Hi, next up is a robotic lawn mower for parks, clubs and other big lawns. We'll sell it through our own web shop, about 10,000 a year. Nobody installs it for the customer, so it has to find its way without a boundary wire in the ground. One mower should keep 7,000 m², cut all over every two days, at any height from 25 to 55 mm. It should run 1.4 hours on a charge at an average of 62 W and climb a 45 % slope. It should keep its grip where the lawn has 20 mm bumps and ruts. Keep it within 900 x 650 x 350 mm and 20 kg, so that one person can lift it out of the box.

There will be people around it, also at dusk. They must be able to see it and stop it easily. It has to notice obstacles, being bumped and being lifted, and the blades must stand still within 2 seconds, as EN 50636-2-107 asks. People will hose it down, so IPX5. Our dock stays as it is. It gives 42 V at 4 A through two sprung contacts that press inward from the sides, 118 mm apart and 243 mm above the ground. A tongue 60 wide and 15 high, centred 125 mm up, reaches 20 mm into the nose, and a short guide wire marks the way in.

It travels by courier, so the boxed mower must survive a 600 mm drop. Returns of something this big hurt, so customers should change blades and wheels themselves, and turning it over mustn't scratch it. It's a premium product: quality comes before cost, but don't waste money.

The designer's answer:

I start with the loads. A 45 % slope is 24 degrees. At the 20 kg limit it pulls back with 196 N x 0.41 = 80 N. On two driven wheels of 125 mm radius that is 5.0 N m each.

The area sets speed and cutting width. At 0.65 m/s and 260 mm the mower covers 0.17 m²/s, so about 850 m² in 1.4 hours. That run uses 62 W x 1.4 h = 87 Wh, or 2.4 Ah, which the dock's 4 A puts back in 0.6 hours, or about 0.8 with the slower end of the charge. Round the clock this makes some 9,300 m² a day. A 7,000 m² lawn every two days then leaves more than half the time for overlap, turns and rain.

The dock's 42 V is the full charge of ten lithium-ion cells in series, so the mower runs on 36 V. Two rows of 2 Ah cells give 4 Ah, or 144 Wh.

**Grip on slopes and ruts**

Two large rear wheels drive and steer, and two casters carry the nose. Four driven wheels would grip better, but two more gearmotors add 1.9 kg and the tyres would scrub the turf in every turn. Each rear wheel has a 36 V brushless motor with a 75:1 planetary gearbox, rated at 7 N m with 15 N m peak, against the 5.0 needed.

A rigid front axle would lift a wheel off an uneven lawn, perhaps a driven one. A single caster in the middle would follow the ground, but nothing would stop the mower from tipping over a front corner. So the casters sit 280 mm apart on a beam that rocks 8 degrees each way and then meets stops. That takes a height difference of 280 x tan 8° = 39 mm.

Nose-down on the slope, with the centre of mass assumed 100 mm ahead of the axle and 140 mm up, the front carries 164 x (0.91 x 100 + 0.41 x 140) / 345 = 70 N. I let one caster take all of it. With 40 N sideways at the lawn, its 8 mm stainless stem bends at about 115 MPa, and yields at about 200.

**A body that feels, a chassis that stays dry**

A fixed body with a moving bumper would only feel the front. I split the mower in two instead. A sealed chassis holds battery, motors and boards, and the whole body floats over it on four posts with springs. The body moves about 10 mm sideways or upward. Magnets in the posts and under the body move over Hall sensors inside the chassis wall, so these sensors need no cable through it. A radar in the nose sees obstacles before contact.

The chassis is a tub and a lid in glass-filled polypropylene with 3.5 mm walls. Fourteen screws squeeze a foam cord from 3.5 to 2.4 mm in its groove. Shafts run through lip seals, and a membrane vent evens out the pressure. The battery lies low between the inner ends of the drive motors, which keeps weight near the driven wheels.

At full speed the mower carries 0.5 x 16.7 x 0.65² = 3.5 J. Even if bumper, shell and posts gave 50 mm together, the peak would be 2 x 3.5 / 0.05 = 140 N. With less give it is higher, which is still to be tested. The bumper's 3.5 mm wall therefore turns inward round the dock panel, so that a knock in the middle reaches the flange and its four screws.

The stop button is a broad rocker. At rest its two magnets lie over two switches, and a press of 6 to 10 N in its middle lifts them away. A lost magnet, dirt under it or a broken lead also stops the mower.

**Cutting at any height**

A rigid bar would pass a stone's blow on to the shaft. I use a disc with five small blades that swing back. Their tips run at radius 130 mm, more than 150 mm inside the skirts. The motor drives the disc directly at 2,500 rpm, and since it runs both ways, both edges of each blade get used.

Raising the chassis on its wheels would need a mechanism at each axle. Instead the cutting unit rolls on two 12 mm rods, and one screw of 1 mm pitch sets it from 20 to 60 mm. At 480 rpm through 17 and 45 teeth it moves 3 mm/s. The unit only rests on the nut's yoke, so a mound can push it up 10 mm further. A rubber bellows seals it to the tub. A freely turning aluminium plate below the disc slides over the grass, and the blade screws come out through holes in it.

**Finding the way, and the dock**

Cameras struggle at dusk, and parks mostly have open sky, so a satellite receiver sits under a raised hood. Dense trees remain its weak spot. A coil board in the nose picks up the dock's guide wire. The charging strips show their edges 59 mm each side of the middle, where the dock's contacts press. The slot below them is about 24 mm deep and never narrower than 69 mm.

**Making 10,000 a year**

This volume pays for moulds, so nearly every housing is injection moulded, with draft and even walls. The body's outer panels are ASA. Loaded parts such as the axle beam, forks, cutting disc and motor cup are glass-filled nylon. Treads are moulded over their rims. Boots, bellows, rests and edgings are pressed in EPDM. The wheel hubs are turned in stainless steel, because their bore, pilot and stud must run true to each other. Caster pins are cold headed, and blades and skid plate are stamped. Motors, battery, bearings, receiver and radar are bought.

The blade motor's lead runs forward on the right with a loop for the lift, and the coil board's on the left. The lid's leads have spare length, so that they are plugged in before the lid closes. The body's harness meets the chassis at one sealed plug.

Assembly starts with the tub: drives, cutting unit, battery and boards. Then the lid closes, and the front axle and disc go on from below. The finished body is pressed onto its posts, and the wheels come last, each held by a hand nut. The wheels are meant to come off by hand, and the blades with a 3 mm key. Upside down the mower lies on three rubber rests, two over the wheels and one on the fin. On the way there it rolls over rubber edgings, glued to skirts, fenders and nose. The bumper's rubber reaches down to its lower edge, because if it ended 5 mm higher, the bare edge would touch first. A handle on the tub, reached through the rear panel, carries the weight, so lifting doesn't pull the body off.

**Check against the brief**

- Size: met, 780 x 595 x 310 mm within 900 x 650 x 350.
- Mass: met by my count, 16.7 kg of the 20 allowed.
- Area: met on paper, to be tested with real overlap.
- Running time: met if the average is 62 W, since 1.4 hours takes 87 of 144 Wh. The average itself is to be tested.
- Slope: torque met, 7 N m against 5.0. Grip on wet grass is to be tested, with only two driven wheels. Nose-down, they must hold back 67 N with only 149 - 70 = 79 N on them, more than grass can grip. So above a 29 % slope the controller must only let the mower back down, slowly and with its blades stopped, as its radar looks ahead and its tail passes over a hand on the grass. Backing down 45 %, with the casters swung round to 405 mm from the axle, puts 164 x (0.91 x 305 + 0.41 x 140) / 405 = 136 N on the driven wheels, which must hold half of that. Nose-down at 29 % they must hold half of their load too.
- Cutting height: met, 20 to 60 mm where 25 to 55 are asked.
- Bumps: wheel contact met for a 20 mm bump or rut under one caster, with 39 mm, or 31 when both casters are turned inward. Missed with a bump under one caster and a rut under the other, which make 40. The beam must rock at least 15 degrees, 10.3 for 40 mm across 220 and 4.7 for driven wheels tilted the other way, 486 apart, which takes room under shell and tub and beside the blade guard. At a 25 mm cut the plate runs 16 mm above the ground and can rise 10 more, but its flat edge may catch a sharp root. To be tested. Missed with the wheels in ruts and a bump under the plate, which must then rise 40 - 16 = 24 mm or it takes weight off the driven wheels. The float must grow from 10 mm to at least that, which takes room for the nut's neck under the bridge.
- Blade stop: to be tested. Braking with 0.35 N m for 2 s stops 0.35 x 2 / 262 = 0.0027 kg m², the inertia of a 0.4 kg plate of the disc's size, and I expect the disc to stay below that.
- Finding its way without a boundary wire: to be tested, above all near trees.
- Obstacle, lift and bump sensing: missed for a lift by the tub's handle, otherwise to be tested. By estimate the posts react at 7 N each and the casters leave the ground at 8.8, which is a thin margin. Softer lift springs and boots must widen it, at the risk of false stops on rough ground. A lift by the tub's handle doesn't move the posts, so the handle needs its own sensor to stop the blades. How it tells a gloved hand from rain and wet grass has to be worked out.
- Visibility at dusk: two lamps beside the cover, to be judged outdoors.
- Easy stop: 6 to 10 N in the middle of a button of 44 x 92 mm, to be tried with users.
- IPX5: to be tested.
- Dock: position and size met at the middle of the strips, 118 mm across and 243 mm up, and in the slot, at least 69 x 20 mm and 24 deep for a tongue of 60 x 15 that reaches in 20. The strips' edges fall about 4.5 mm from end to end, so contact on the way in is to be tested.
- Courier drop: to be tested. The body sits on springs, so the packing must hold the chassis by its wheels and tub.
- Owner service: met for blades. The wheels' hand nuts contain lock nuts, which turn stiffly, so changing wheels by hand is to be tested. The body's plug is awkward, as it is reached through the left arch with that wheel off.
- Scratches when turned over: met once it lies on a flat floor, by the rests. On the way over, a skirt, a fender or the nose can touch the ground, so they have 2.5 mm of rubber there. Turning it straight over the nose, or level over a side, is to be tested. Missed over a front corner, where the edge between shell and cover stands more than 10 mm outside the rubber round it. A guard there must bridge their seam and leave the finger notch free, which has to be worked out. Missed over the tail too, where the rear panel and the shell's edge above it touch the ground bare. They need rubber there.
- Cost: not costed.

**Still to be done**

The model that follows has none of this yet. All four points hold up its release.

1. Stop the blades on every lift.
2. Prove the descent on wet grass.
3. Free the front axle for crossed ruts, and give the cutting unit more float.
4. Protect the front corners of shell and cover, and the tail.

design.py (build123d, millimetres) builds the pieces and their assembly, and ends with product, the parts list, where each made piece names the folder of its shop programs. Its other words: bodies: what moves as one, the first standing still; joins: how the copies of a body hold; joints: a tree, each at 0 in the pose drawn; holds_by: the pair that keeps a setting, or hand, or load; lifted: off the floor for this move; stops: copies that meet at the end of a range; loops: pins that close a linkage; couples: gears, screws, belts and cables; rolls: how it runs on the floor; springs: their two ends; cables: drawn only; order: each copy with the way it comes from, and how far; show: about six seconds of the product at work; along: threaded on before the wire is fixed; flexes: a piece that bends as the hinge; slings: cloth or cord fast to two bodies; yearly: how many are made in a year; spec: the ratings, loads, sizes and flows of such a product; drives: what moves each axis; tools: tool points with their payload; unit: two parts of one bought reducer or screw. Part 1 of 4:

FILE: design.py
"""Robotic lawn mower for parks: a floating body on a sealed chassis, two drive wheels, a rocking caster axle and a sprung five-blade disc."""

import math
from functools import cache

from build123d import *

# x is forward, y to the left, z up; the origin lies on the lawn under the drive axle.

ADD, CUT, KEEP = Mode.ADD, Mode.SUBTRACT, Mode.INTERSECT
ON_BASE = (Align.CENTER, Align.CENTER, Align.MIN)
SIDES = (-1, 1)  # right, left
DRAFT, FINE_DRAFT, SHUT_OFF = 1, 0.6, 4  # the last for edges along which a mould's halves meet
CORNER, ROOT = 1.5, 0.75  # inside radii of mouldings: between walls, and at the foot of ribs and bosses
BOARD = 1.6
FAR = 600  # beyond any piece

# ---------------------------------------------------------------- body
WALL, SHELL_WALL, BUMPER_WALL = 3, 3.5, 3.5
SEAM = 0.8

# The left half of the body, station by station from tail to nose. Each station runs from the foot up to the spine:
# foot, hem, knee, shoulder root, waist, crease, ridge, valley, deck, spine.
BODY_CAGE = [
    [(-214, 28, 40), (-254, 36, 106), (-258, 36, 142), (-247, 33, 164), (-246, 32, 195), (-244, 31, 225), (-228, 29, 233), (-205, 26, 244), (-175, 14, 255), (-140, 0, 265)],
    [(-209, 85, 40), (-248, 105, 105), (-252, 105, 142), (-241, 96, 164), (-240, 92, 195), (-238, 89, 225), (-223, 83, 233), (-203, 72, 244), (-173, 36, 255), (-137, 0, 265)],
    [(-200, 125, 40), (-237, 152, 103), (-241, 152, 142), (-234, 140, 164), (-233, 133, 195), (-231, 128, 224), (-218, 120, 233), (-199, 103, 244), (-169, 51, 256), (-134, 0, 266)],
    [(-194, 152, 40), (-228, 175, 99), (-232, 176, 142), (-225, 161, 164), (-223, 153, 195), (-221, 148, 226), (-206, 144, 237), (-190, 125, 247), (-162, 62, 258), (-130, 0, 267)],
    [(-182, 200, 40), (-198, 214, 88), (-201, 216, 142), (-192, 195, 165), (-190, 188, 198), (-184, 180, 236), (-176, 167, 248), (-168, 143, 252), (-145, 72, 262), (-120, 0, 268)],
    [(-138, 246, 40), (-142, 255, 82), (-143, 258, 143), (-139, 235, 166), (-136, 229, 203), (-134, 217, 251), (-134, 190, 265), (-130, 148, 262), (-115, 76, 268), (-100, 0, 271)],
    [(-68, 280, 40), (-68, 282, 80), (-68, 281, 146), (-68, 275, 170), (-68, 271, 225), (-68, 260, 279), (-68, 203, 295), (-68, 153, 273), (-68, 76, 275), (-68, 0, 275)],
    [(-4, 291, 40), (-4, 290, 78), (-4, 281, 150), (-4, 275, 175), (-4, 271, 228), (-4, 264, 282), (-4, 204, 300), (-4, 157, 277), (-4, 74, 278), (-4, 0, 278)],
    [(62, 295, 40), (62, 294, 77), (62, 279, 153), (62, 272, 178), (62, 268, 230), (62, 261, 280), (62, 203, 295), (62, 158, 277), (62, 72, 279), (62, 0, 279)],
    [(135, 295, 40), (135, 294, 76), (138, 277, 156), (140, 249, 176), (140, 244, 225), (140, 233, 266), (140, 196, 275), (140, 156, 272), (140, 71, 276), (140, 0, 276)],
    [(185, 294, 40), (185, 293, 75), (205, 277, 154), (190, 231, 179), (200, 222, 222), (198, 211, 257), (196, 182, 263), (195, 146, 266), (195, 70, 270), (195, 0, 270)],
    [(212, 293, 40), (212, 292, 74), (246, 277, 151), (215, 231, 178), (232, 212, 224), (230, 199, 252), (230, 170, 257), (230, 138, 261), (230, 70, 266), (230, 0, 266)],
    [(236, 293, 40), (236, 292, 74), (262, 285, 147), (250, 257, 166), (268, 250, 202), (270, 209, 243), (270, 172, 250), (270, 135, 255), (270, 70, 261), (270, 0, 261)],
    [(320, 290, 40), (320, 289, 72), (320, 284, 146), (318, 256, 162), (318, 250, 199), (318, 207, 234), (318, 168, 242), (318, 130, 248), (318, 68, 254), (318, 0, 254)],
    [(386, 284, 40), (386, 283, 70), (379, 277, 145), (373, 250, 158), (369, 244, 194), (360, 200, 223), (353, 161, 233), (349, 125, 240), (345, 63, 248), (340, 0, 250)],
    [(432, 266, 40), (431, 265, 69), (417, 262, 144), (408, 237, 156), (403, 231, 191), (389, 190, 215), (379, 153, 227), (372, 118, 235), (365, 57, 243), (350, 0, 248)],
    [(470, 237, 40), (469, 236, 68), (450, 232, 143), (438, 210, 155), (434, 206, 189), (413, 172, 208), (399, 139, 221), (388, 106, 230), (376, 49, 240), (356, 0, 246)],
    [(498, 194, 40), (497, 194, 67), (476, 183, 142), (463, 169, 154), (459, 166, 188), (434, 141, 204), (416, 116, 217), (402, 88, 227), (384, 39, 238), (360, 0, 245)],
    [(513, 122, 40), (512, 122, 66), (493, 112, 141), (479, 105, 154), (476, 103, 188), (448, 90, 205), (428, 74, 218), (410, 56, 228), (390, 24, 237), (363, 0, 244)],
    [(520, 40, 40), (519, 40, 66), (498, 38, 141), (485, 36, 154), (482, 35, 188), (452, 30, 207), (431, 25, 218), (414, 19, 227), (393, 9, 236), (366, 0, 243)],
]
# The share of each span of a station that its two blends take, where the lines are crisp; they melt away over the cover.
BODY_BLENDS = [(0, 0.1), (0.05, 0.08), (0.22, 0.08), (0.05, 0.2), (0.15, 0.15), (0.15, 0.2), (0.25, 0.2), (0.15, 0.3), (0.3, 0)]
BODY_SOFT = [0] * 12 + [0.2, 0.6, 1, 1, 1, 1, 1, 1]

# Seams from the side (x, z, radius).
TAIL_SEAM = [(-FAR, 215), (-212, 215), (-202, 233), (-164, 206), (-127, 205)]
ARCH = [(-55, 259, 30), (58, 259, 30)]
BELT_LINE = [(139, 182), (203, 186, 70), (257, 172, 90), (403, 162, 300), (FAR, 159)]
HEM_LINE = [(60, 130), (121, 66, 10), (FAR, 55)]
SKIRT_BACK = [(141, 280), (138, 148, 120), (112, 45)]
SKIRT_SPLIT = [(391, 279, 63), (402, 237, 162), (414, 260, 146)]  # three points (x, y, z) of the joint with the bumper
TAIL_FRONT = [(-127, 300), (-127, 206), (-133, 198), (-143, 135, 150), (-145, 60)]
TAIL_HEM = [(-120, 66), (-200, 77, 40), (-236, 96, 20), (-280, 99)]
DECK_Z = 241  # the sunken deck under hood, cover and nose
DECK_LINE = [(-FAR, DECK_Z), (236, DECK_Z), (241, 227, 12), (274, 201, 12), (365, 193, 400), (FAR, 181)]
FACING = [(401, 60, 3), (419, 133, 8), (FAR, 139), (FAR, 55.4)]
SKIRT_EDGING = [(130, 66.1, 3), (386, 60.2, 3), (386, 84, 8), (130, 90, 8)]
HOOD_FOOT = [(-200, 256), (-68, 276), (-42, 278), (-41, 275), (54, 275), (55, 280), (100, 279), (200, 274)]
# Seams from above (x, y, radius), left half.
TAIL_EDGE = [(-237, 40, 200), (-226, 122, 30), (-205, 150), (-199, 168), (-199, 400)]
WING = [(-41, 88), (-39, 149, 6), (54, 153), (54, 88)]
WING_THICK = 3
HOOD_NOTCH = [(55, 95), (145, 83, 14), (155, 30, 200)]
HOOD_BACK = [(-90, 24), (-96, 31), (-97, 70), (-150, 130)]
HOOD_LAND = [(50, 106), (58, 99), (88, 98.4, 150), (151, 86.5, 12), (159, 62, 100), (161.3, 28, 200)]  # its edge over the cover ends in a land of about 1 mm
LIGHT_OUTER = [(55, 154), (189, 154, 25), (231, 196)]
LIGHT_INNER = [(55, 139), (140, 140), (218, 131, 22), (268, 186)]
NOSE_EDGE = [(314, 30, 150), (318, 88, 26), (385, 95, 300), (470, 111), (FAR, 112)]
COVER_SEAM_X, COVER_SEAM_Y, COVER_SEAM = (130, 340), 74, (1.2, 0.8)  # from hood to nose on each side of the fin; width, depth
RECESS, RECESS_LEAN = [(-194, 53, 12), (-100, 64), (-10, 64)], 42
WINDOW = [(-187.5, 46, 8), (-95, 57), (-50, 57, 8)]
SCOOP, SCOOP_Z, SCOOP_LEAN = [(215, 198), (350, 213), (350, 290), (215, 290)], 232, 35
FINGER_NOTCH, FINGER_Z = [(438, 178, 5), (459, 124, 5), (500, 140), (480, 195)], 180
# Seams from the front or back (y, z, radius), left half.
GRIP, GRIP_DEPTH = [(67, 163, 6), (75, 135, 6)], 238
DOCK_EDGE = [(112, 210), (109, 152), (104, 136), (90, 102, 10)]
DOCK_SLOT, DOCK_DEPTH = [(37, 137, 3), (37, 112, 3)], 478
FACING_THICK = 2.5
FENDER_EDGING, FENDER_EDGING_Z = [(-62, 242, 8), (62, 242, 8), (62, 300), (-62, 300)], 265  # from above; its lower edge
NOSE_EDGING, NOSE_EDGING_Z = (60, 58, 6, 472), 238  # length, width, radius, x; its lower edge, over the radar's view
RETURN_BACK, RETURN_BLEND = [(481, 90), (421, 165)], 40  # the bumper's return round the dock panel: its back edge (x, z), clear of the casters; radius at its bends

HOOD_CAGE = [
    [(-175, 50, 255), (-155, 35, 292), (-135, 20, 298), (-115, 0, 301)],
    [(-160, 104, 255), (-140, 70, 293), (-120, 34, 300), (-104, 0, 302)],
    [(-80, 108, 255), (-80, 72, 298), (-80, 34, 304), (-80, 0, 304)],
    [(0, 124, 255), (0, 75, 301), (0, 34, 307), (0, 0, 307)],
    [(85, 138, 255), (70, 74, 299), (65, 34, 306), (60, 0, 306)],
    [(150, 122, 255), (125, 77, 288), (100, 34, 298), (80, 0, 303)],
    [(172, 108, 255), (152, 81, 282), (116, 28, 293), (88, 0, 301)],
    [(180, 40, 255), (157, 34, 283), (122, 14, 292), (94, 0, 299)],
]
NOSE_CAGE = [
    [(285, 40, 170), (322, 28, 244), (342, 22, 251), (356, 16, 257), (372, 0, 256)],
    [(300, 95, 170), (330, 68, 240), (346, 50, 249), (358, 43, 256), (376, 0, 256)],
    [(385, 105, 170), (385, 70, 226), (388, 52, 238), (390, 46, 254), (392, 0, 255)],
    [(455, 100, 170), (450, 66, 199), (452, 51, 216), (452, 46, 249), (430, 0, 252)],
    [(488, 70, 170), (482, 52, 192), (477, 46, 212), (470, 42, 247), (438, 0, 251)],
    [(489, 24, 170), (484, 20, 192), (480, 18, 212), (472, 16, 247), (444, 0, 251)],
]
REST_X, REST_Y, REST_Z, REST_SIZE, REST_HIGH, REST_PEGS, REST_PEG = -4, 213, 303, (73, 26), 7, 40, 7
FIN_X, FIN_STEP_Z = 261, 270
FIN_LINE = [(223, 262), (240, 295, 9), (276, 292, 14), (294, 262)]
FIN_REST_FOOT = [(200, 294), (236, 288), (280, FIN_STEP_Z + 1), (320, FIN_STEP_Z + 1)]
FIN_HALF, FIN_RUBBER = 16, 4.5
FIN_PEGS, FIN_PEG, FIN_PEG_Z = (253.5, 266), 6.5, 281
RAIL_X, RAIL_Y, RAIL_Z, RAIL_TILT = 431, 36, 239, 4.5  # middle of the ledge's inner edge
RAIL_LONG, RAIL_WIDE, RAIL_HIGH, RAIL_SCREWS = 80, 22, 10, ((-26, 4), (24, 4))
RAIL_POCKETS, RAIL_SLOTS = [(-18, 39), (24, 27)], [(-31, 13, 7.4), (6.5, 58, 2.5)]  # cored from below: middle, length, depth
STRIP_LONG, STRIP_WIDE, STRIP_THICK, STRIP_BEND, STRIP_Z, STRIP_TAB = 58, 10, 0.8, 2, 4.5, (6, 4, 6.3, 16)  # its blade terminal: x, y, width, length
TAB_HOLE, TAB_LEAD = (1.65, 4), 1  # tab 6.3 x 0.8 to DIN 46244: its detent hole (diameter, from the tip) and its lead-in


def pad_cage(length, width, corner, rings):
    """The cage of an oblong mound; each ring (set out by, height) lies round its flat top."""
    x, y, spine = length / 2, width / 2, (length - width) / 2
    quarter = [(x, y - 2 * corner, 1, 0, spine + 2), (x, y, 1, 1, spine), (x - 2 * corner, y, 0, 1, spine - 2)]
    stations = [(-a, b, -i, j, -s) for a, b, i, j, s in quarter] + quarter[::-1]
    return [[*((a + i * out, b + j * out, z) for out, z in rings), (s, 0, rings[-1][1])] for a, b, i, j, s in stations]


MOUNDS = {  # cage, blends, how far they melt
    "body": (BODY_CAGE, BODY_BLENDS, BODY_SOFT),
    "hood": (HOOD_CAGE, [(0, 0.12), (0.15, 0.4), (0.5, 0)], [0] * len(HOOD_CAGE)),
    "nose": (NOSE_CAGE, [(0, 0.1), (0.4, 0.5), (0.3, 0.2), (0.12, 0)], [0] * len(NOSE_CAGE)),
    "plinth": (pad_cage(REST_SIZE[0] + 2, REST_SIZE[1] + 2, 5.5, [(19, 274), (5, 290), (0, REST_Z)]), [(0, 0.3), (0.4, 0.1), (0.08, 0)], [0] * 6),
    "fin foot": (pad_cage(70, 44, 9, [(20, 244), (4, 262), (0, FIN_STEP_Z)]), [(0, 0.3), (0.4, 0.4), (0.15, 0)], [0] * 6),
    "fin": (pad_cage(52, 2 * FIN_HALF - 1, 6, [(9, 258), (2.5, 276), (0, 304)]), [(0, 0.3), (0.3, 0.1), (0.1, 0)], [0] * 6),
}

# Fixings of the body (x, y, z of the joint face)
SCREW, PILOT, CLEAR, BOSS = 4.2, 3.3, 4.6, 8.4  # thread-forming screws
SMALL_SCREW, SMALL_PILOT, SMALL_CLEAR, SMALL_BOSS = 2.9, 2.3, 3.3, 6.2
BELT_FLANGE = [(120, 186), (300, 205, 100), (385, 194, 60), (430, 129.5), (430, 60)]
FORK_RELIEF_Y, FORK_RELIEF_R = 135, 56  # in the bumper's flange, for a fork that swivels on the rocked axle
SKIRT_SCREWS = [(168, 206, 246), (290, 222, 186), (350, 219, 181)]
BUMPER_SCREWS = [(410, 196, 177), (445, 146, 176)]
BUMPER_BOSS, BUMPER_SEAT_ROOT = 14, 2.5  # the shell's boss for each outer screw; radius at the foot of the bumper's seats
TAIL_SCREWS = [(-216, 48, 222), (-205, 122, 222), (-160, 186, 210)]
HOOD_SCREWS = [(-14, 126, 262), (50, 64, 276)]
DOCK_SCREWS = [(452, 68, 178)]
NOSE_SCREWS = [(348, 76, 229), (446, 88, 192)]
LIGHT_SCREWS = [(95, 145.5), (205, 145.5)]
COVER_PEGS, COVER_PEG = [(105, 114, 254), (205, 104, 250), (326, 180, 218), (396, 150, 202)], 5
RADAR_X, RADAR_Z, RADAR_SCREWS = 440, 197, [(424, 18)]
GNSS_X, GNSS_SCREWS = -2, [(-26, 42), (22, 42)]
DOME_WINDOW = (149, 170, 144)  # centre, length, width; its edge meets the chassis' dome at the end of a bump
HARNESS_HOLE = (5, 98)  # the body's harness rises through the deck here
LAMP_SIZE, LAMP_WALL, LAMP_EAR, POTTING = (98, 15, 9), 1.6, 2, 3.5  # the sealed lamp under each light
POSTS, POST_SEAT_Z, SOCKET_D = [(-135, 118), (264, 98)], 224, 17

# ---------------------------------------------------------------- drive wheels; w runs outward from a wheel's inner side
AXLE_Z = WHEEL_R = 125
WHEEL_Y, TYRE_R, BARREL_R, RIM_W = 226, 119, 113, 36.5
LUGS, LUG_WIDE, TREAD_KEYS = 18, 5, 6  # lugs in each of two staggered rows
FACE_R, FACE_WALL, FACE_FLOOR_W, FACE_HUB_W = 101.5, 2.2, 19, 27.5
SPOKE = [(20, 17.5), (89, 12.5)]  # radius, half width
CATCH, CATCH_THICK, CATCH_SCREW_R, CATCH_SEAT_W = [(82, 11, 3), (116, 38)], 2, 91, 27
CAP_R, CAP_TOP_R, CAP_HIGH, LOBE = 34, 25, 18, [(14, 17), (46.5, 8, 5)]
CAP_NUT, CAP_NUT_Z = (13, 8), 2  # across flats, height
WEB_W, WEB_THICK = 12, 3.5
SHAFT_D, HUB_FLANGE_D, HUB_PILOT_D, HUB_STUD, DRIVE_PIN_D, DRIVE_PIN_R = 12, 52, 20, 8, 5, 19
CROSS_PIN_D, CROSS_PIN_W = 4, 2
PIN_PRESS, MOULD_PRESS = 0.02, 0.2  # interference in reamed and in moulded holes

# ---------------------------------------------------------------- chassis
HULL, HULL_DRAFT = 3.5, 1.5
SPLIT_Z, LID_Z = 160, 172
HULL_PLAN = [(-195, 125, 22), (-150, 195, 22), (62, 195, 22), (100, 150, 22), (270, 150, 28), (305, 112, 22), (318, 52, 14), (440, 52, 16)]
FLOOR_LINE = [(-FAR, 80), (26, 80, 8), (34, 110, 8), (280, 110, 8), (290, 140, 8), (FAR, 140)]
RIM_OUT, RIM_THICK, GROOVE, GROOVE_DEEP = 8, 5.5, (0.5, 5.3), 2.4
HANDLE_X, HANDLE_Y, HANDLE_FOOT_Z, HANDLE_TOP_Z = (-227, -204), 52, 118, 177  # behind the slot of the rear panel
HULL_SCREWS = [(-207, 60), (-182.5, 166.5), (-70, 207), (46, 207), (185, 162), (323, 84.5), (452, 22)]
CONSOLE_X, CONSOLE_Z, CONSOLE_SIZE = -118, 216, (140, 136)
SPINE_Z, DOME_Z, DOME_SIZE = 205, 257, (148, 122)
VENT_AT, PORT_AT = (-60, -140), (-50, 165)  # the body's plug is reached through the left arch, with that wheel off
PORT_D, PORT_THREAD, PLUG_ARM = 16, (5.5, 13), (32, 24)  # thread: from, to; arm: length, height
MOTOR_D, MOTOR_LONG, GEARBOX_LONG, MOTOR_RATIO, MOTOR_PCD, MOTOR_PILOT = 42, 130, 58, 75, 35, 25
MOTOR_Y, FLANGE_SIZE, FLANGE_THICK, FLANGE_SCREW_R, FLANGE_NOSE = 207, 57, 4.5, 32, 13.5
MOTOR_PEG, MOTOR_GLAND = (5, 4), (12, 9, 3)  # pegs that take the torque: diameter, length; where the lead leaves the motor's end: off the axis, diameter, length
PEG_DIAMOND = (0.16, 0.45, 1.2)  # play across the lands, relief at each end, width of a land
BATTERY_X, BATTERY_SIZE, BATTERY_Z = -44, (132, 84, 62), 86
HOLDER_SCREWS, HOLDER_SEAT_Z, PAD_THICK = [(-88, 53), (6, 53)], 98, 3
MAIN_BOARD_AT, MAIN_BOARD_SIZE, MAIN_HOLES = (-151, 0, 96), (70, 220), [(x, y) for x in (-30, 30) for y in (-105, 0, 105)]
LOOP_BOARD_AT, LOOP_BOARD_SIZE, LOOP_HOLES = (420, 0, 152), (24, 80), [(0, -35), (0, 35)]
PANEL_BOARD_X, PANEL_BOARD_Z, PANEL_BOARD_SIZE, PANEL_HOLES = -96, CONSOLE_Z - 5, (76, 116), [(x, y) for x in (-32, 32) for y in (-53, 53)]
HALL_BOARD_SIZE, HALL_HOLES = (26, 58), [(0, -24), (0, 24)]
# Two magnets hang from the body over three-axis Hall sensors under the lid: 115 G, which turns by 10 degrees when the body has moved 2 mm, under about 20 N.
BUMP_SENSORS, BUMP_MAGNET, BUMP_GAP, BUMP_BOARD_DROP = [(-20, 0, SPINE_Z), (345, 0, LID_Z)], (10, 5), 3.5, 11
LIGHT_BOARD_SIZE = (94, 11)
MAIN_PLUGS = {  # x, y on the main board
    "battery": (21, 22), "body": (20, -1), "left motor": (21, 72), "right motor": (21, -54), "blade motor": (21, -86), "lift motor": (21, -22),
    "panel": (-29, 16), "sensors": (-29, -32), "loop": (-26, -50)}
PANEL_PLUG, LOOP_PLUG, HALL_PLUG = (-5.5, 0), (-5, 0), (0, 11)

# ---------------------------------------------------------------- controls
STOP_X, STOP_SIZE, STOP_CROWN, STOP_BASE_Z, STOP_TOP_Z = -154, (44, 92), (42, 66), 235, 247
# The button is a rocker. At rest the magnets in its two arms lie on the console, 440 G at the Hall switches, which need 355 to let the mower run.
# Pressing lifts them, to 145 G and off at 65 % of the swing, and 90 G at its end; dirt under them or a lost magnet stops the mower too.
STOP_PIVOT_X, STOP_PIVOT_Z, STOP_PIVOT_D, STOP_SWING, STOP_ARM_Y, STOP_ARM_THICK = -112, 225, 5, 7, 43, 3.6
STOP_MAGNET_X, STOP_MAGNET_Z, STOP_MAGNET, STOP_BUFFER_X = -66, CONSOLE_Z + 1.3, (6, 4), -152
BEZEL_FOOT_Z, BEZEL_SEAT_Z, BEZEL_TOP, BEZEL_WALL = CONSOLE_Z + 4, CONSOLE_Z + 10, 234, 2.5  # rain runs out under its foot
KEYS = [(-112, 0, 13, 44), (-91, -20, 14, 14), (-91, 0, 14, 14), (-91, 20, 14, 14)]  # start, power, mode, park: x, y, length, width
LAMP_BAR = (-72, 0, 6, 44)
KEYPAD_X, KEYPAD_FOOT_Z, KEYPAD_Z, KEYPAD_SIZE, KEYPAD_THICK, SWITCH_HIGH = -93, CONSOLE_Z + 0.8, 224, (64, 66), 1.5, 5
KEY_WEB, KEY_PLAY = 1.8, 0.4  # free mat round a key; gap over its switch
KEYPAD_SKIRT, KEYPAD_GROOVE, CURB = 2.5, 2, (1.8, 4)  # the skirt is squeezed by a fifth between the plinth and a curb: thickness, height
BEZEL_SCREWS = [(-172, 55), (-98, 55)]

# ---------------------------------------------------------------- body posts, from the lid's top
WELL_D, WELL_DEEP, POST_SCREW_X, POST_LIFT, POST_BUMP = 30, 25, 24, 10, 10.4
PLUNGER_D, PLUNGER_FOOT, PLUNGER_FOOT_R, PLUNGER_TOP, SPIGOT_LONG, POST_PIN_LONG = 12, 3, 13.5, 11, 8, 20
POST_CAP_PLAN = [(-POST_SCREW_X - 5, 5, 3), (-12, 21, 12), (12, 21, 12), (POST_SCREW_X + 5, 5, 3)]
POST_CAP_THICK, POST_NECK_Z, BALL_Z = 3.5, 10, 56
NECK_BEAD_R, NECK_BEAD_Z, NECK_CREST_Z, BOOT_FOOT_R, BOOT_STRETCH = 9.8, 8, 8.8, 11.3, 0.4  # the boot's foot snaps over a bead on the cap's neck
BOOT_LIP = [(3.7, 3.6), (6.1, 2.5), (7.9, 2.5), (7.9, 3.4), (3.7, 4.9)]  # (r, z) from the stud's seat: it hooks over the collar and closes on the neck
POST_MAGNET = (8, 5)
BALL_D, SHANK_D, SHANK_LONG, STUD_Z = 13, 8, 10, BALL_Z - 13  # ball stud DIN 71803 B13
BUMP_BORE, BUMP_WIRE = SHANK_D - 0.15, 2.5  # the bump spring's end turns are stretched onto stud and pin
POST_KNEE_Z = (PLUNGER_TOP + SPIGOT_LONG + STUD_Z - SHANK_LONG) / 2
POST_BEND = round(math.degrees(math.asin(POST_BUMP / (BALL_Z - POST_KNEE_Z))), 1)

# ---------------------------------------------------------------- front axle and casters
CASTER_R, CASTER_WIDE, CASTER_TRAIL, CASTER_Y = 62, 36, 30, 140
BEAM_X, PIVOT_Z, PIVOT_D, PIVOT_LONG, ROCK = 375, 122, 10, 60, 8
PIVOT_SEAT_D = 12  # reamed H7 for the bushes
WELD_LIP, WELD_SHEAR, HUB_GAP = (1.6, 2.5), 0.1, 0.3  # the shear joint of a caster wheel: width, height; its interference a side; how far each hub stops short
BEAM_WIDE, PIVOT_BOSS, SWIVEL_BOSS, BEAM_BOSS_Z, BEAM_STOP = 28, 37.4, 28, (135, 160), (42, 138)
BEAM_WEB, BEAM_FLANGE, BEAM_RIB = 3, 3.5, 2.2
BEAM_RIBS = [  # their ends (y, z) from the pivot
    ((13, 8), (26, -8)), ((30, -8), (43, 8)), ((47, 8), (61, -7)), ((65, -5), (69, 16)), ((72, 18.5), (89, 15.5)), ((93, 17), (104, 35)), ((107, 35), (120, 17))]
SADDLE_X, SADDLE_SCREW_Y = 25, 11.5
FORK_GAP, FORK_LEG, FORK_PARTING, FORK_TOP_Z, STEM_FOOT_Z, PIN_D = 21, 4, 122, 133.5, 124, 8
PIN_HEAD, CLIP_GROOVE = (13, 2.5), (7, 0.95)  # diameter, length; the groove is that of DIN 6799

# ---------------------------------------------------------------- cutting unit, about the disc's axis, at its highest cut
DISC_X, CUT_R, CUT_Z, CUT_TRAVEL, DECK_FLOAT = 180, 130, 60, 40, 10
BLADES, BLADE_R, BLADE_SIZE, BLADE_HOLE = 5, 103, (35, 18, 0.6), 6.3
INSERT_D, INSERT_LONG, INSERT_HEAD = 5.8, 8.2, (7.9, 1)  # headed heat-set insert M4, for a hole of 5.6
DISC_R, DISC_TOP_Z, DISC_THICK, DISC_PIN_D, DISC_PIN_R, DISC_BOLT_HOLE = 113, 69, 3.5, 4, 16.5, 6.6
SKID_R, SKID_Z, SKID_THICK, SKID_HUB_R, SKID_SCREW_R = 112, 51, 2.5, 28, 23
SKID_TOP_Z, SKID_BORE, SKID_PORT = SKID_Z + SKID_THICK, 25, 12
DISC_WASHER, SET_SCREW_Z, SHAFT_FLAT = (6.4, 14, 1.5), 78, 5.5  # the washer is drawn flat, as tightened
GUARD_R, GUARD_Z = 140, 92
CUP_R, CUP_FLOOR_Z, CUP_TOP_Z = 33.5, 97.5, 216
CUTTER_D, CUTTER_LONG, CUTTER_PCD, SHAFT_END_Z, DISC_HUB_TOP_Z = 57, 72, 40, 71, 83
HATCH_R, HATCH_Z, FRAME_SCREWS, FRAME_SCREW_R, FRAME_TOP_Z = 53, 134, 5, 62, 145
ROD_AT, ROD_D, ROD_PRESS, ROD_TAP, BRIDGE_Z, BRIDGE_THICK = (-62, 42), 12, 0.1, (10, 13), 235, 4
ROD_FOOT_Z, ROD_SOCKET_Z, ROD_POCKET_R, ROD_COLLAR = 106, 120, 15.5, (17, 251)  # each rod stands in the tub, and the lid holds a collar of the bridge over it: diameter, top
ROD_SLOT = 1  # the bridge's seat and screw hole for the left rod are so much longer than wide
YOKE_Z, YOKE_THICK, YOKE_HIGH = FRAME_TOP_Z + CUT_TRAVEL, 4, 8
BUSH_D, BUSH_LONG, BUSH_Z, BUSH_BOSS = 21, 30, ROD_SOCKET_Z + CUT_TRAVEL + 1, 28  # ball bushes LM12UU, two on each rod
DECK_SPRING_Z, FLOAT_WASHER = YOKE_Z + YOKE_HIGH + 3, (13, 24, 2.5)  # washer ISO 7089 M12
LEAD_X, LEAD_D, LEAD_PITCH, LEAD_JOURNAL_D, NUT_D, NUT_FLANGE_D, NUT_BORE = -50, 6, 1, 5.01, 11, 15, 6.6
GEAR_GROOVE, FLOAT_GROOVE = (4, 0.8), (9, 1.15)  # for clips to DIN 6799
MODULE, PINION_TEETH, GEAR_TEETH, GEAR_Z, GEAR_THICK = 1, 17, 45, 242, 6
LIFT_MOTOR_X, LIFT_SCREW_Y = LEAD_X - MODULE * (PINION_TEETH + GEAR_TEETH) / 2, 8.5


# ================================================================ shapes that many pieces share
def both(half):
    """The whole outline of a left half (a, y, radius)."""
    return [*half, *((p[0], -p[1], *p[2:]) for p in reversed(half))]


def across(half):
    """The whole outline of a left half (y, z, radius)."""
    return [*half, *((-p[0], *p[1:]) for p in reversed(half))]


def outline(points, grow=0.0, plane=Plane.XY):
    """A closed wire through corners (u, v) or (u, v, radius), set out by grow."""
    spots = [Vector(*p[:2]) for p in points]
    hand = math.copysign(1, sum(a.cross(b).Z for a, b in zip(spots, spots[1:] + spots[:1])))
    ends, edges = [], []
    for k, corner in enumerate(points):
        come, go = (spots[k] - spots[k - 1]).normalized(), (spots[(k + 1) % len(spots)] - spots[k]).normalized()
        turn = math.atan2(come.cross(go).Z, come.dot(go))
        tip = spots[k] + Vector((come + go).Y, -(come + go).X) * (hand * grow / (1 + come.dot(go)))
        if len(corner) > 2 and corner[2]:
            radius = max(corner[2] + grow * hand * math.copysign(1, turn), 0.4)
            leg = radius * math.tan(abs(turn) / 2)
            ends.append((tip - come * leg, tip + go * leg))
            edges.append([Edge.make_tangent_arc(ends[-1][0], come, ends[-1][1])])
        else:
            ends.append((tip, tip))
            edges.append([])
    return plane * Wire([e for k, arc in enumerate(edges) for e in (*arc, Edge.make_line(ends[k][1], ends[(k + 1) % len(ends)][0]))])


def prism(points, start, end, grow=0.0, lean=0.0, plane=Plane.XY):
    """The outline, set out by grow, drawn from start to end along the plane's normal; it narrows on the way by lean degrees."""
    first = outline(points, grow, plane.offset(start))
    if not lean:
        return Solid.extrude(Face(first), plane.z_dir * (end - start))
    return Solid.make_loft([first, outline(points, grow - abs(end - start) * math.tan(math.radians(lean)), plane.offset(end))], ruled=True)


def side_cut(points, grow=0.0, half=FAR):
    """An outline (x, z) drawn right across the mower."""
    return prism(points, -half, half, grow, plane=Plane.XZ)


def oblong(length, width, radius, x=0.0, y=0.0):
    return [(x + i * length / 2, y + j * width / 2, radius) for i, j in ((-1, -1), (1, -1), (1, 1), (-1, 1))]


def peg(at, d, start, end, lean=0.0, plane=Plane.XY):
    """A round pin, d across at start, that narrows toward end by lean degrees."""
    foot = Plane(plane.from_local_coords((*at[:2], start)), x_dir=plane.x_dir + plane.y_dir * 0.4, z_dir=plane.z_dir * math.copysign(1, end - start))
    long = abs(end - start)
    return Solid.make_cone(d / 2, d / 2 - long * math.tan(math.radians(lean)), long, foot) if lean else Solid.make_cylinder(d / 2, long, foot)


def pilot(at, mouth, floor, d=PILOT, plane=Plane.XY):
    """A cored hole for a thread-forming screw."""
    return peg(at, d + 0.1, mouth - math.copysign(0.5, floor - mouth), floor, FINE_DRAFT, plane)


def pairs(*spots):
    """Each spot (x, y, ...) on both sides of the mower."""
    return [(p[0], side * p[1], *p[2:]) for p in spots for side in SIDES]


def ring(count, radius, start=0.0, x=0.0, y=0.0):
    return [(x + radius * math.cos(a), y + radius * math.sin(a)) for a in (math.radians(start + 360 * k / count) for k in range(count))]


def level(line, x):
    """The height of a seam at x."""
    a, b = next((a, b) for a, b in zip(line, line[1:]) if a[0] <= x <= b[0])
    return a[1] + (b[1] - a[1]) * (x - a[0]) / (b[0] - a[0])


def corners(part, way, where):
    """The edges at which two faces meet in a sharp inside (-1) or outside (1) corner; where picks among them by their middles."""
    sides, found = {}, []
    for face in part.faces():
        for edge in face.edges():
            sides.setdefault(edge, []).append((face, edge))
    for (one, edge), (other, _) in (pair for pair in sides.values() if len(pair) == 2):
        middle = edge.position_at(0.5)
        if where(middle):
            a, b = one.normal_at(middle), other.normal_at(middle)
            if a.get_angle(b) > 40 and way * a.cross(b).dot(edge.tangent_at(0.5)) > 0:
                found.append(edge)
    return found


def inside_corners(part, where=lambda middle: True):
    return corners(part, -1, where)


def at_heights(*heights):
    return lambda middle: any(abs(middle.Z - z) < 0.05 for z in heights)


def cage_points(cage, depth):
    """The cage, closed at both ends on the middle plane and moved inward by depth."""
    net = [[Vector(p) for p in station] for station in cage]
    net = [[Vector(p.X - 2 * (p.Y == 0), 0, p.Z) for p in net[0]], *net, [Vector(p.X + 2 * (p.Y == 0), 0, p.Z) for p in net[-1]]]
    moved = []
    for i, station in enumerate(net):
        before, after, row = net[max(i - 1, 0)], net[min(i + 1, len(net) - 1)], []
        for j, p in enumerate(station):
            k = min(j, len(station) - 2)
            along = (after[k] - before[k]).normalized()
            a, b = (along.cross(station[n + 1] - station[n]).normalized() for n in (max(j - 1, 0), k))
            way = (a + b) / (1 + a.dot(b))
            row.append(p + Vector(way.X, way.Y * (p.Y != 0), way.Z * (j > 0)) * depth)
        moved.append(row)
    return moved


@cache
def mound(name, depth=0.0):
    """A symmetric solid on a flat foot, skinned with smooth patches over its cage; with depth, what lies that far under its skin."""
    cage, blends, soft = MOUNDS[name]
    stations = []
    for row, melt in zip(cage_points(cage, depth), [soft[0], *soft, soft[-1]]):
        shares = [[s + (0.46 - s) * melt * (s > 0 and k > 3) for s in pair] for k, pair in enumerate(blends)]
        flats = [(a + (b - a) * s, b + (a - b) * t) for a, b, (s, t) in zip(row, row[1:], shares)]
        bends = [(one[1], corner, other[0]) for one, corner, other in zip(flats, row[1:], flats[1:])]
        stations.append(flats + bends)
    faces, foot, last = [], [], len(stations) - 2
    for i in range(1, last + 1):
        for span, (a, b, c) in enumerate(zip(*stations[i - 1:i + 2])):
            poles = [[p if i == 1 else (p + q) / 2 for p, q in zip(a, b)], list(b), [p if i == last else (p + q) / 2 for p, q in zip(c, b)]]
            for net in (poles, [[Vector(p.X, -p.Y, p.Z) for p in row] for row in poles]):
                faces.append(Face.make_bezier_surface(net))
                if span == 0:
                    foot.append(Edge.make_bezier(*(row[0] for row in net)))
    return Solid(Shell([*faces, Face(Wire(foot))])).fix()


# ================================================================ the body's forms; depth is how far under the outer skin
def above(line, grow=0.0):
    """All that lies over a seam."""
    return side_cut([*line, (line[-1][0], FAR), (line[0][0], FAR)], grow)


def below(line, grow=0.0):
    return side_cut([*line, (line[-1][0], 0), (line[0][0], 0)], grow)


def column(points, grow=0.0, z=DECK_Z, lean=FINE_DRAFT):
    """All that lies within a seam, seen from above: set out by grow at the height z, and narrowing upward."""
    return prism(points, -10, 360, grow + (z + 10) * math.tan(math.radians(lean)), lean)


def tunnel(half, start, end, grow=0.0, lean=0.0):
    """An outline (y, z), symmetric about the middle, drawn along x."""
    return prism(across(half), start, end, grow, lean, Plane.YZ)


@cache
def skin(depth, box):
    """The body's mound within a box (x0, x1, y0, y1, z0), which grows with the depth."""
    x0, x1, y0, y1, z0 = box
    return mound("body", depth) & Solid.make_box(x1 - x0 + 2 * depth, y1 - y0 + 2 * depth, FAR, Plane((x0 - depth, y0 - depth, z0 - depth)))


def shell_line():
    return [*TAIL_SEAM, *ARCH, *BELT_LINE]


def between_arches():
    return prism(oblong(260, 344, 0, 5), 212, 300)


def shell_zone(grow=0.0):
    return column(both([*TAIL_EDGE, (FAR - 20, TAIL_EDGE[-1][1])]), grow, 229) & above(shell_line(), grow).fuse(between_arches())


def dock_zone(grow=0.0):
    return tunnel(DOCK_EDGE, DOCK_DEPTH - 14 - grow, 530, grow, FINE_DRAFT)


def tower(at, d, top, depth, start=150, lean=4):
    """A seat that rises from the deck or a flange, d across at its top."""
    return peg(at, d - 2 * depth, top - depth, start, -lean)


def post_seat(x, y, depth):
    """Carries the deck forward over a front post."""
    return prism([(x - 41, y - 26), (x + 26, y - 26, 22), (x + 26, y + 26, 22), (x - 41, y + 26)], DECK_Z + 4 - depth, 180, -depth, -4)


@cache
def shell_form(depth):
    sunken = [(WING[0][0] - 1, 96), (WING[1][0] - 1, WING[1][1] + 1, 7), *LIGHT_OUTER, (LIGHT_OUTER[-1][0] + 1, 400), (FAR - 20, 400)]
    pocket = prism(both(sunken), 284, 170, depth + 0.5, FINE_DRAFT) & above(DECK_LINE, depth)
    pocket = pocket.cut(*(tower(p, 19, p[2], depth, p[2] - 50) for p in pairs(*HOOD_SCREWS, *NOSE_SCREWS)))
    pocket = pocket.cut(*(tower(p, 22, p[2], depth, p[2] - 30) for p in pairs(*COVER_PEGS)), *(post_seat(*p, depth) for p in pairs(POSTS[1])))
    spread = 40 * math.tan(math.radians(RECESS_LEAN)) + depth / math.cos(math.radians(RECESS_LEAN))
    recess = prism(both(RECESS), DECK_Z + 40, DECK_Z - depth, spread, RECESS_LEAN)
    notches = [prism([(x, side * y, *r) for x, y, *r in FINGER_NOTCH], 194, FINGER_Z - depth, depth + 2, 12) for side in SIDES]
    plinths = [mound("plinth", depth).moved(Pos(REST_X, side * REST_Y)) for side in SIDES]
    return skin(depth, (-300, FAR, -400, 400, 150)).fuse(*plinths).cut(pocket.fuse(recess, *notches))


@cache
def cover_form(depth):
    foot = mound("fin foot", depth).moved(Pos(FIN_X))
    fin = side_cut(FIN_LINE, -depth, 30) & mound("fin", depth).moved(Pos(FIN_X))
    spread = depth * (1 - math.sin(math.radians(SCOOP_LEAN))) / math.cos(math.radians(SCOOP_LEAN))
    scoops = [prism([(x, side * y) for x, y in SCOOP], SCOOP_Z - depth, 262, spread, -SCOOP_LEAN) for side in SIDES]
    return skin(depth, (25, FAR, -400, 400, 175)).fuse(foot.fuse(fin)).cut(*scoops)


def cover_zone():
    edge = [*HOOD_NOTCH[::-1], *LIGHT_INNER, LIGHT_OUTER[-1], (LIGHT_OUTER[-1][0] + 1, 390), (FAR - 30, 390), (FAR - 30, NOSE_EDGE[-1][1]), *NOSE_EDGE[-2::-1]]
    return column(both(edge), -SEAM / 2)


def light_zone():
    return column([*LIGHT_OUTER, *LIGHT_INNER[::-1]], -SEAM / 2)


def nose_zone():
    return column(both(NOSE_EDGE), -SEAM / 2, 188)


def rail_place(side):
    return Location((RAIL_X, side * RAIL_Y, RAIL_Z), (0, RAIL_TILT, 0))


@cache
def nose_form(depth):
    ledges = [rail_place(side) * prism(oblong(RAIL_LONG + 40, 60, 0, 19.5, side * 29.8), 30, -depth, depth + 3.2, 6) for side in SIDES]
    return skin(depth, (300, FAR, -130, 130, 178)).fuse(mound("nose", depth).cut(*(ledge & above([(0, RAIL_Z - 8 - depth), (FAR, RAIL_Z - 8 - depth)]) for ledge in ledges)))


@cache
def belt_form(depth, box):
    """Skirt and bumper end in a flange under the shell."""
    line = [(100, BELT_LINE[0][1] - 2), *BELT_LINE[1:]]
    form = skin(depth, box) & below(line, -SEAM - depth)
    seats = [tower(p, 19, p[2], depth, level(line, p[0]) - 8, 2) for p in (SKIRT_SCREWS if box == SKIRT_BOX else pairs(*BUMPER_SCREWS))]
    return form.fuse(*seats)


SKIRT_BOX, BUMPER_BOX = (102, 425, 170, 400, 48), (350, FAR, -400, 400, 48)
TAIL_BOX, LIGHT_BOX, DOCK_BOX = (-300, -118, -400, 400, 55), (45, 280, 120, 205, 230), (425, FAR, -125, 125, 92)


def belt_window(z=165, lean=FINE_DRAFT):
    return column(both([(90, BELT_FLANGE[0][1]), *BELT_FLANGE[1:]]), 0, z, -lean)


def skirt_zone():
    return side_cut([*SKIRT_BACK, (FAR, SKIRT_BACK[-1][1]), (FAR, SKIRT_BACK[0][1])]).cut(belt_window())


def past_split(side, way):
    """All that lies ahead of (1) or behind (-1) the joint between a skirt and the bumper, with half the seam."""
    a, b, c = (Vector(x, side * y, z) for x, y, z in SKIRT_SPLIT)
    normal = (c - a).cross(b - a).normalized() * side * way
    return prism(oblong(900, 900, 0), -SEAM / 2, 500, plane=Plane(c, z_dir=normal))


@cache
def tail_form(depth):
    return skin(depth, TAIL_BOX).cut(tunnel(GRIP, -275, -GRIP_DEPTH + 8, depth + 1, 2.5))


@cache
def dock_form(depth):
    return (skin(depth, DOCK_BOX) & below(DECK_LINE, -depth)).cut(tunnel(DOCK_SLOT, 520, DOCK_DEPTH - depth, depth + 1.5, 5))


def within(solids, form):
    """As much of the solids as lies inside the form."""
    whole = Compound(solids)
    return whole.cut(whole.cut(form)).solids()


def hung_pilots(spots, form, bore=PILOT):
    """Pilot holes from joint faces up to the wall."""
    tops = [min(hit.Z for hit, _ in form.find_intersection_points(Axis(p[:3], (0, 0, 1))) if hit.Z > p[2]) for p in spots]
    return [pilot(p, p[2], top - WALL / 2 + 0.3, bore) for p, top in zip(spots, tops)]


def stalk(at, d=BOSS):
    """Rises from a joint face through the wall over it."""
    return peg(at, d, at[2], 312, -FINE_DRAFT)


def hang_bosses(spots, form, d=BOSS, bore=PILOT):
    """Bosses that hang from a wall down to their joint faces, cored up to the wall."""
    add(within([stalk(p, d) for p in spots], form))
    if bore:
        add(hung_pilots(spots, form, bore), mode=CUT)


def tongue(section, x, back, over=8):
    """A section (y, z) that lies so at x, drawn with draft from back to over past x."""
    return prism(section, back, x + math.copysign(over, x - back), abs(x - back) * math.tan(math.radians(FINE_DRAFT)), FINE_DRAFT, Plane.YZ)


def add_forks(spots, back, form):
    """Forked ears under joint faces, from the wall ahead; a push on the wall drives them onto their screws."""
    for x, y, z in spots:
        slot = [(x + CLEAR / 2, y - CLEAR / 2, 2), (x + CLEAR / 2, y + CLEAR / 2, 2), (x - 12, y + CLEAR / 2 + 0.3), (x - 12, y - CLEAR / 2 - 0.3)]
        add(tongue(oblong(18, WALL - 0.04, 0, y, z - WALL / 2), x, back).cut(prism(slot, z - 5, z + 1)) & form)


def add_ears(spots, form):
    """Ears with two gussets and a closed eye under joint faces, from the wall behind."""
    ears = []
    for x, y, z in spots:
        back, top, under = x - 48, z - 0.02, z - WALL + 0.02
        channel = [(y - 9, top), (y + 9, top), (y + 9, z - 36), (y + 7, z - 36), (y + 7, under, 1), (y - 7, under, 1), (y - 7, z - 36), (y - 9, z - 36)]
        slope = side_cut([(back - 1, z + 2), (x + 9, z + 2), (x + 9, z - 5), (back - 1, z - 34)])
        ears += (tongue(channel, x, back) & slope).cut(peg((x, y), CLEAR, z - 5, z + 1)).solids()
    add(within(ears, form))


# ================================================================ body pieces
def magnet_tube(x, y, lid):
    """Hangs from the deck, with a seat for a bump magnet in its mouth."""
    (d, high), mouth, root = BUMP_MAGNET, lid + BUMP_GAP, level(DECK_LINE, x) - SHELL_WALL / 2
    r, draft = d / 2, (root - mouth) * math.tan(math.radians(FINE_DRAFT))
    return turned([(r + 0.1, mouth), (r + 2.2, mouth), (r + 2.2 + draft, root), (r - 0.6 - draft, root), (r - 0.6, mouth + high), (r + 0.05, mouth + high)]).moved(Pos(x, y))


def socket_tube(at, top):
    """Hangs over a post, and takes its rubber socket."""
    return peg(at, SOCKET_D + 4.4, POST_SEAT_Z, top, -FINE_DRAFT).cut(pilot(at, POST_SEAT_Z, top + 1, SOCKET_D))


def by_notch(p):
    return p.X > FINGER_NOTCH[0][0] - 3 and abs(p.Y) > FINGER_NOTCH[1][1] - 6


def in_deck(p):
    """The shell's corners, but for those under a finger notch and along the low sides of a post's seat."""
    low_side = POSTS[1][0] - 41 < p.X < DECK_LINE[1][0] and abs(abs(p.Y) - POSTS[1][1]) < 32 and DECK_Z - 4 < p.Z < DECK_Z + 0.1
    return at_heights(FINGER_Z)(p) if by_notch(p) else not low_side

def make_shell():
    """Fenders, arches, rear deck with the control recess, and the sunken deck that carries the covers."""
    middle, screws = mound("body", SHELL_WALL / 2), pairs(SKIRT_SCREWS[0], *TAIL_SCREWS)
    with BuildPart() as shell:
        add(shell_form(0) & shell_zone())
        add(shell_form(SHELL_WALL), mode=CUT)
        fillet(inside_corners(shell.part, in_deck), CORNER)
        fillet(inside_corners(shell.part, lambda p: by_notch(p) and FINGER_NOTCH[1][1] + 10 < abs(p.Y) < FINGER_NOTCH[0][1] - 10), 1)
        stalks = [stalk(p) for p in screws] + [socket_tube(p, 312) for p in pairs(POSTS[0])]
        stubs = [(p, p[2], level(DECK_LINE, p[0]) - 1.5) for p in pairs(*SKIRT_SCREWS[1:], *BUMPER_SCREWS, *DOCK_SCREWS)]
        stubs += [(p, RADAR_Z, level(DECK_LINE, p[0]) - 1.5) for p in pairs(*RADAR_SCREWS)]
        stubs += [(p, DECK_Z - 12, DECK_Z - 1.5) for p in pairs(*GNSS_SCREWS)]
        tubes = [socket_tube(p, DECK_Z + 2) for p in pairs(POSTS[1])] + [magnet_tube(*p) for p in BUMP_SENSORS]
        add([*within(stalks, middle), *(peg(p, BUMPER_BOSS if p in pairs(BUMPER_SCREWS[0]) else BOSS, tip, root, -FINE_DRAFT) for p, tip, root in stubs), *tubes])
        fillet([edge for edge in shell.edges(Select.NEW) if not by_notch(edge.center())], ROOT)
        holes = hung_pilots(screws, middle) + [pilot(p, tip, root + math.copysign(3, root - tip)) for p, tip, root in stubs]
        holes += [peg(p, CLEAR, p[2] - 5, p[2] + 2) for p in pairs(*HOOD_SCREWS, *NOSE_SCREWS)]
        holes += [peg(p, CLEAR, DECK_Z - 5, DECK_Z + 2) for p in pairs(*LIGHT_SCREWS)]
        holes += [peg(p, COVER_PEG + 4, p[2] - 5, p[2] + 2) for p in pairs(*COVER_PEGS)]
        holes += [peg((REST_X + i * REST_PEGS / 2, j * REST_Y), REST_PEG, REST_Z - 5, REST_Z + 2) for i in SIDES for j in SIDES]
        holes += [peg(HARNESS_HOLE, 18, DECK_Z - 5, DECK_Z + 2)]
        holes += [prism(plan, DECK_Z - 6, DECK_Z + 1) for plan in (both(WINDOW), oblong(*DOME_WINDOW[1:], 30, DOME_WINDOW[0]))]
        add([*holes, dock_zone(SEAM / 2)], mode=CUT)
    return shell.part


def cover_seams():
    (back, front), (wide, deep) = COVER_SEAM_X, COVER_SEAM
    lines = [prism(oblong(front - back, wide, 0, (back + front) / 2, side * COVER_SEAM_Y), 240, 285, 0, -FINE_DRAFT) for side in SIDES]
    return [line.cut(skin(deep, (back - 5, front + 5, -100, 100, 230))) for line in lines]


def make_top_cover():
    """The orange cover with its fin; eight pegs push into grommets in the deck."""
    on_step = lambda p: abs(p.Z - FIN_STEP_Z) < 0.3
    with BuildPart() as cover:
        add(cover_form(0) & (cover_zone() & above(DECK_LINE, -SEAM)))
        add(cover_form(WALL), mode=CUT)
        fillet(inside_corners(cover.part, lambda p: not on_step(p) and (p.Z > SCOOP_Z + 20 or at_heights(SCOOP_Z)(p))), CORNER)
        fillet(inside_corners(cover.part, on_step), ROOT)
        pegs = within([stalk((x, y, z - 8), COVER_PEG) for x, y, z in pairs(*COVER_PEGS)], mound("body", WALL / 2))
        eyes = within([stalk((x, 0, FIN_PEG_Z + 1), FIN_PEG + 4) for x in FIN_PEGS], side_cut(FIN_LINE, -WALL / 2, FIN_HALF))
        add(pegs + eyes)
        add(cover_seams() + [peg((x, 0), FIN_PEG, FIN_PEG_Z, 310) for x in FIN_PEGS], mode=CUT)
    return cover.part


@cache
def make_left_light():
    with BuildPart() as lens:
        add(skin(0, LIGHT_BOX) & light_zone())
        add(skin(WALL, LIGHT_BOX), mode=CUT)
        hang_bosses([(x, y, DECK_Z + LAMP_EAR) for x, y in LIGHT_SCREWS], mound("body", WALL / 2))
    return lens.part


def make_right_light():
    with BuildPart() as lens:
        add(mirror(make_left_light(), Plane.XZ, mode=Mode.PRIVATE))
    return lens.part


LAMP_X = (LIGHT_SCREWS[0][0] + LIGHT_SCREWS[1][0]) / 2
LAMP_PLAN, LAMP_EAR_END = oblong(*LAMP_SIZE[:2], 3.6), LIGHT_SCREWS[1][0] - LAMP_X + 5.5


def lamp_notch():
    return prism(oblong(3.8, 6, 0, 0, -LAMP_SIZE[1] / 2), -1, POTTING, 0, SHUT_OFF)


def make_lamp_case():
    """A clear trough for a light board, which lies on a ledge in it and is sealed in with resin, together with its lead."""
    eyes = [(x - LAMP_X, 0) for x, _ in LIGHT_SCREWS]
    with BuildPart() as case:
        add([prism(LAMP_PLAN, 0, LAMP_SIZE[2], 0, DRAFT), prism(oblong(2 * LAMP_EAR_END, 10.5, 4), 0, LAMP_EAR, 0, DRAFT)])
        add([prism(LAMP_PLAN, 0, POTTING + BOARD, -LAMP_WALL, DRAFT), prism(LAMP_PLAN, POTTING, LAMP_SIZE[2] - LAMP_WALL, -LAMP_WALL - 0.8, DRAFT), lamp_notch()], mode=CUT)
        fillet(inside_corners(case.part, at_heights(LAMP_SIZE[2] - LAMP_WALL)), LAMP_WALL / 2)
        drill(eyes, CLEAR, -1, LAMP_EAR + 1)
    return case.part


def make_potting():
    with BuildPart() as resin:
        add(prism(LAMP_PLAN, 0, POTTING, -LAMP_WALL, DRAFT))
    return resin.part


def hood_zone():
    return column(both([*HOOD_BACK, (-150, 200), (HOOD_LAND[0][0], 200), *HOOD_LAND]), 0, 290)


def make_hood():
    """The dome over the satellite antenna, open at the back, with a flat wing on each side."""
    foot = HOOD_FOOT[3][1]
    with BuildPart() as hood:
        add(mound("hood") & (hood_zone() & above(HOOD_FOOT)))
        add([prism([(x, side * y, *r) for x, y, *r in WING], foot, foot + WING_THICK) for side in SIDES])
        add(mound("hood", WALL), mode=CUT)
        hang_bosses(pairs(HOOD_SCREWS[1]), mound("hood", WALL / 2))
        hang_bosses(pairs(HOOD_SCREWS[0]), Solid.make_box(200, 400, 100, Plane((-100, -200, foot + WING_THICK / 2 - 100))))
    return hood.part


def make_nose():
    """The radar's housing, with a ledge on each side for a charging rail."""
    with BuildPart() as nose:
        add(nose_form(0) & (nose_zone() & above(DECK_LINE, -SEAM)))
        fillet(inside_corners(nose.part, lambda p: p.Z > RAIL_Z - 7 and abs(p.Y) < RAIL_Y + RAIL_WIDE - 6), ROOT)
        add(nose_form(WALL), mode=CUT)
        fillet(inside_corners(nose.part, lambda p: p.X > RAIL_X - RAIL_LONG / 2), CORNER)
        hang_bosses(pairs(*NOSE_SCREWS), nose_form(WALL / 2))
        spots = [[(rail_place(side) * Pos(x, side * y, -WALL / 2)).position for x, y, *_ in (*RAIL_SCREWS, STRIP_TAB)] for side in SIDES]
        holes = [peg(tuple(p), 3.8, p.Z - 3, p.Z + 3) for *screws, _ in spots for p in screws]
        add(holes + [prism(oblong(STRIP_TAB[2] + 2, 3, 0.5, p.X, p.Y), p.Z - 3, p.Z + 3) for *_, p in spots], mode=CUT)
    return nose.part


@cache
def make_left_skirt():
    with BuildPart() as skirt:
        add(belt_form(0, SKIRT_BOX) & (skirt_zone() & above(HEM_LINE)).cut(past_split(1, 1)))
        add(belt_form(WALL, SKIRT_BOX), mode=CUT)
        fillet(inside_corners(skirt.part), CORNER)
        add([peg(p, CLEAR, p[2] - 5, p[2] + 1) for p in SKIRT_SCREWS], mode=CUT)
    return skirt.part


def make_right_skirt():
    with BuildPart() as skirt:
        add(mirror(make_left_skirt(), Plane.XZ, mode=Mode.PRIVATE))
    return skirt.part


def bumper_zone():
    ends = [past_split(side, -1) & Solid.make_box(FAR, 300, 400, Plane((0, side * 260 - 150, -20))) for side in SIDES]
    under = BELT_LINE[-1][1] - BUMPER_WALL
    reliefs = [peg(p, 2 * (FORK_RELIEF_R - (under + 10) * math.tan(math.radians(SHUT_OFF))), -10, 200, -SHUT_OFF) for p in pairs((BEAM_X, FORK_RELIEF_Y))]
    return above([(340, 0), (FAR, 0)]).cut(*ends, *reliefs, belt_window(under, SHUT_OFF), tunnel(DOCK_EDGE, 425, FAR + 5, SEAM / 2))


def dock_return():
    edge = [(y, z, *(radius or [RETURN_BLEND])) for y, z, *radius in DOCK_EDGE]
    ahead = side_cut([*RETURN_BACK, (FAR, RETURN_BACK[1][1]), (FAR, RETURN_BACK[0][1])])
    return tunnel(edge, RETURN_BACK[1][0] - 5, FAR + 5, SEAM / 2 + BUMPER_WALL) & ahead


def make_bumper():
    """Its wall turns inward round the dock panel, and so carries a knock on the middle up to the flange."""
    with BuildPart() as bumper:
        add(belt_form(0, BUMPER_BOX) & (bumper_zone() & above(HEM_LINE)))
        add(belt_form(BUMPER_WALL, BUMPER_BOX).cut(dock_return()), mode=CUT)
        fillet(inside_corners(bumper.part, lambda p: abs(p.Z - level(BELT_LINE, p.X) + SEAM) < 1), BUMPER_SEAT_ROOT)
        fillet(inside_corners(bumper.part), CORNER)
        add([peg(p, CLEAR, p[2] - 5, p[2] + 1) for p in pairs(*BUMPER_SCREWS)], mode=CUT)
    return bumper.part


def facing_zone():
    return side_cut(FACING).cut(tunnel(DOCK_EDGE, 430, FAR + 5, 8))


def make_facing():
    """The rubber face of the bumper."""
    with BuildPart() as facing:
        add(mound("body", -FACING_THICK) & facing_zone())
        add(skin(0, BUMPER_BOX), mode=CUT)
    return facing.part


@cache
def make_left_skirt_edging():
    """Rubber along the skirt's lower edge, over which the mower is turned."""
    with BuildPart() as edging:
        add(mound("body", -FACING_THICK) & prism(SKIRT_EDGING, -400, -200, plane=Plane.XZ))
        add(skin(0, SKIRT_BOX), mode=CUT)
    return edging.part


def make_right_skirt_edging():
    with BuildPart() as edging:
        add(mirror(make_left_skirt_edging(), Plane.XZ, mode=Mode.PRIVATE))
    return edging.part


@cache
def make_left_fender_edging():
    """Rubber over the fender's shoulder."""
    with BuildPart() as edging:
        add(mound("body", -FACING_THICK) & prism(FENDER_EDGING, FENDER_EDGING_Z, 320))
        add(skin(0, (-70, 70, 230, 400, 255)), mode=CUT)
    return edging.part


def make_right_fender_edging():
    with BuildPart() as edging:
        add(mirror(make_left_fender_edging(), Plane.XZ, mode=Mode.PRIVATE))
    return edging.part


def make_nose_edging():
    """Rubber over the nose's upper front edge, between the charging rails."""
    with BuildPart() as edging:
        add(mound("nose").moved(Pos(FACING_THICK, 0, FACING_THICK)) & prism(oblong(*NOSE_EDGING), NOSE_EDGING_Z, 262))
        add(mound("nose"), mode=CUT)
    return edging.part


def make_dock_panel():
    """The panel under the nose, with the slot for the dock's guide."""
    with BuildPart() as panel:
        add(dock_form(0) & dock_zone(-SEAM / 2).moved(Pos(1, 0, 0)))
        add(dock_form(WALL), mode=CUT)
        fillet(inside_corners(panel.part), CORNER)
        add_forks(pairs(*DOCK_SCREWS), 490, mound("body", WALL / 2))
    return panel.part


def tail_front():
    return side_cut([*TAIL_FRONT, (TAIL_FRONT[-1][0], 0), (0, 0), (0, 300)])


def tail_gaps():
    return shell_zone(SEAM).fuse(tail_front(), tunnel(GRIP, -GRIP_DEPTH, -150, 9))


def make_tail():
    """The rear panel; the fingers pass through its slot to the handle on the tub."""
    with BuildPart() as tail:
        add((tail_form(0) & above(TAIL_HEM[::-1])).cut(tail_gaps()))
        add(tail_form(WALL), mode=CUT)
        fillet(inside_corners(tail.part, lambda p: p.Z < GRIP[0][1] + 2 * WALL), CORNER)
        add_ears(pairs(*TAIL_SCREWS), mound("body", WALL / 2))
    return tail.part


def barbed_peg(d, root, barb):
    r = d / 2
    return turned([(0, root), (r, root), (r, barb), (r + 0.5, barb - 0.3), (r - 0.8, barb - 4), (0, barb - 4)])


def make_rest():
    """A rubber rest over a wheel, pushed in by two barbed pegs."""
    with BuildPart() as rest:
        with BuildSketch():
            RectangleRounded(*REST_SIZE, 6)
        extrude(amount=REST_HIGH, taper=22)
        fillet(rest.faces().sort_by(Axis.Z)[-1].edges(), 2)
        with GridLocations(REST_PEGS, 1, 2, 1):
            add(barbed_peg(REST_PEG + 0.3, 1, -SHELL_WALL))
    return rest.part
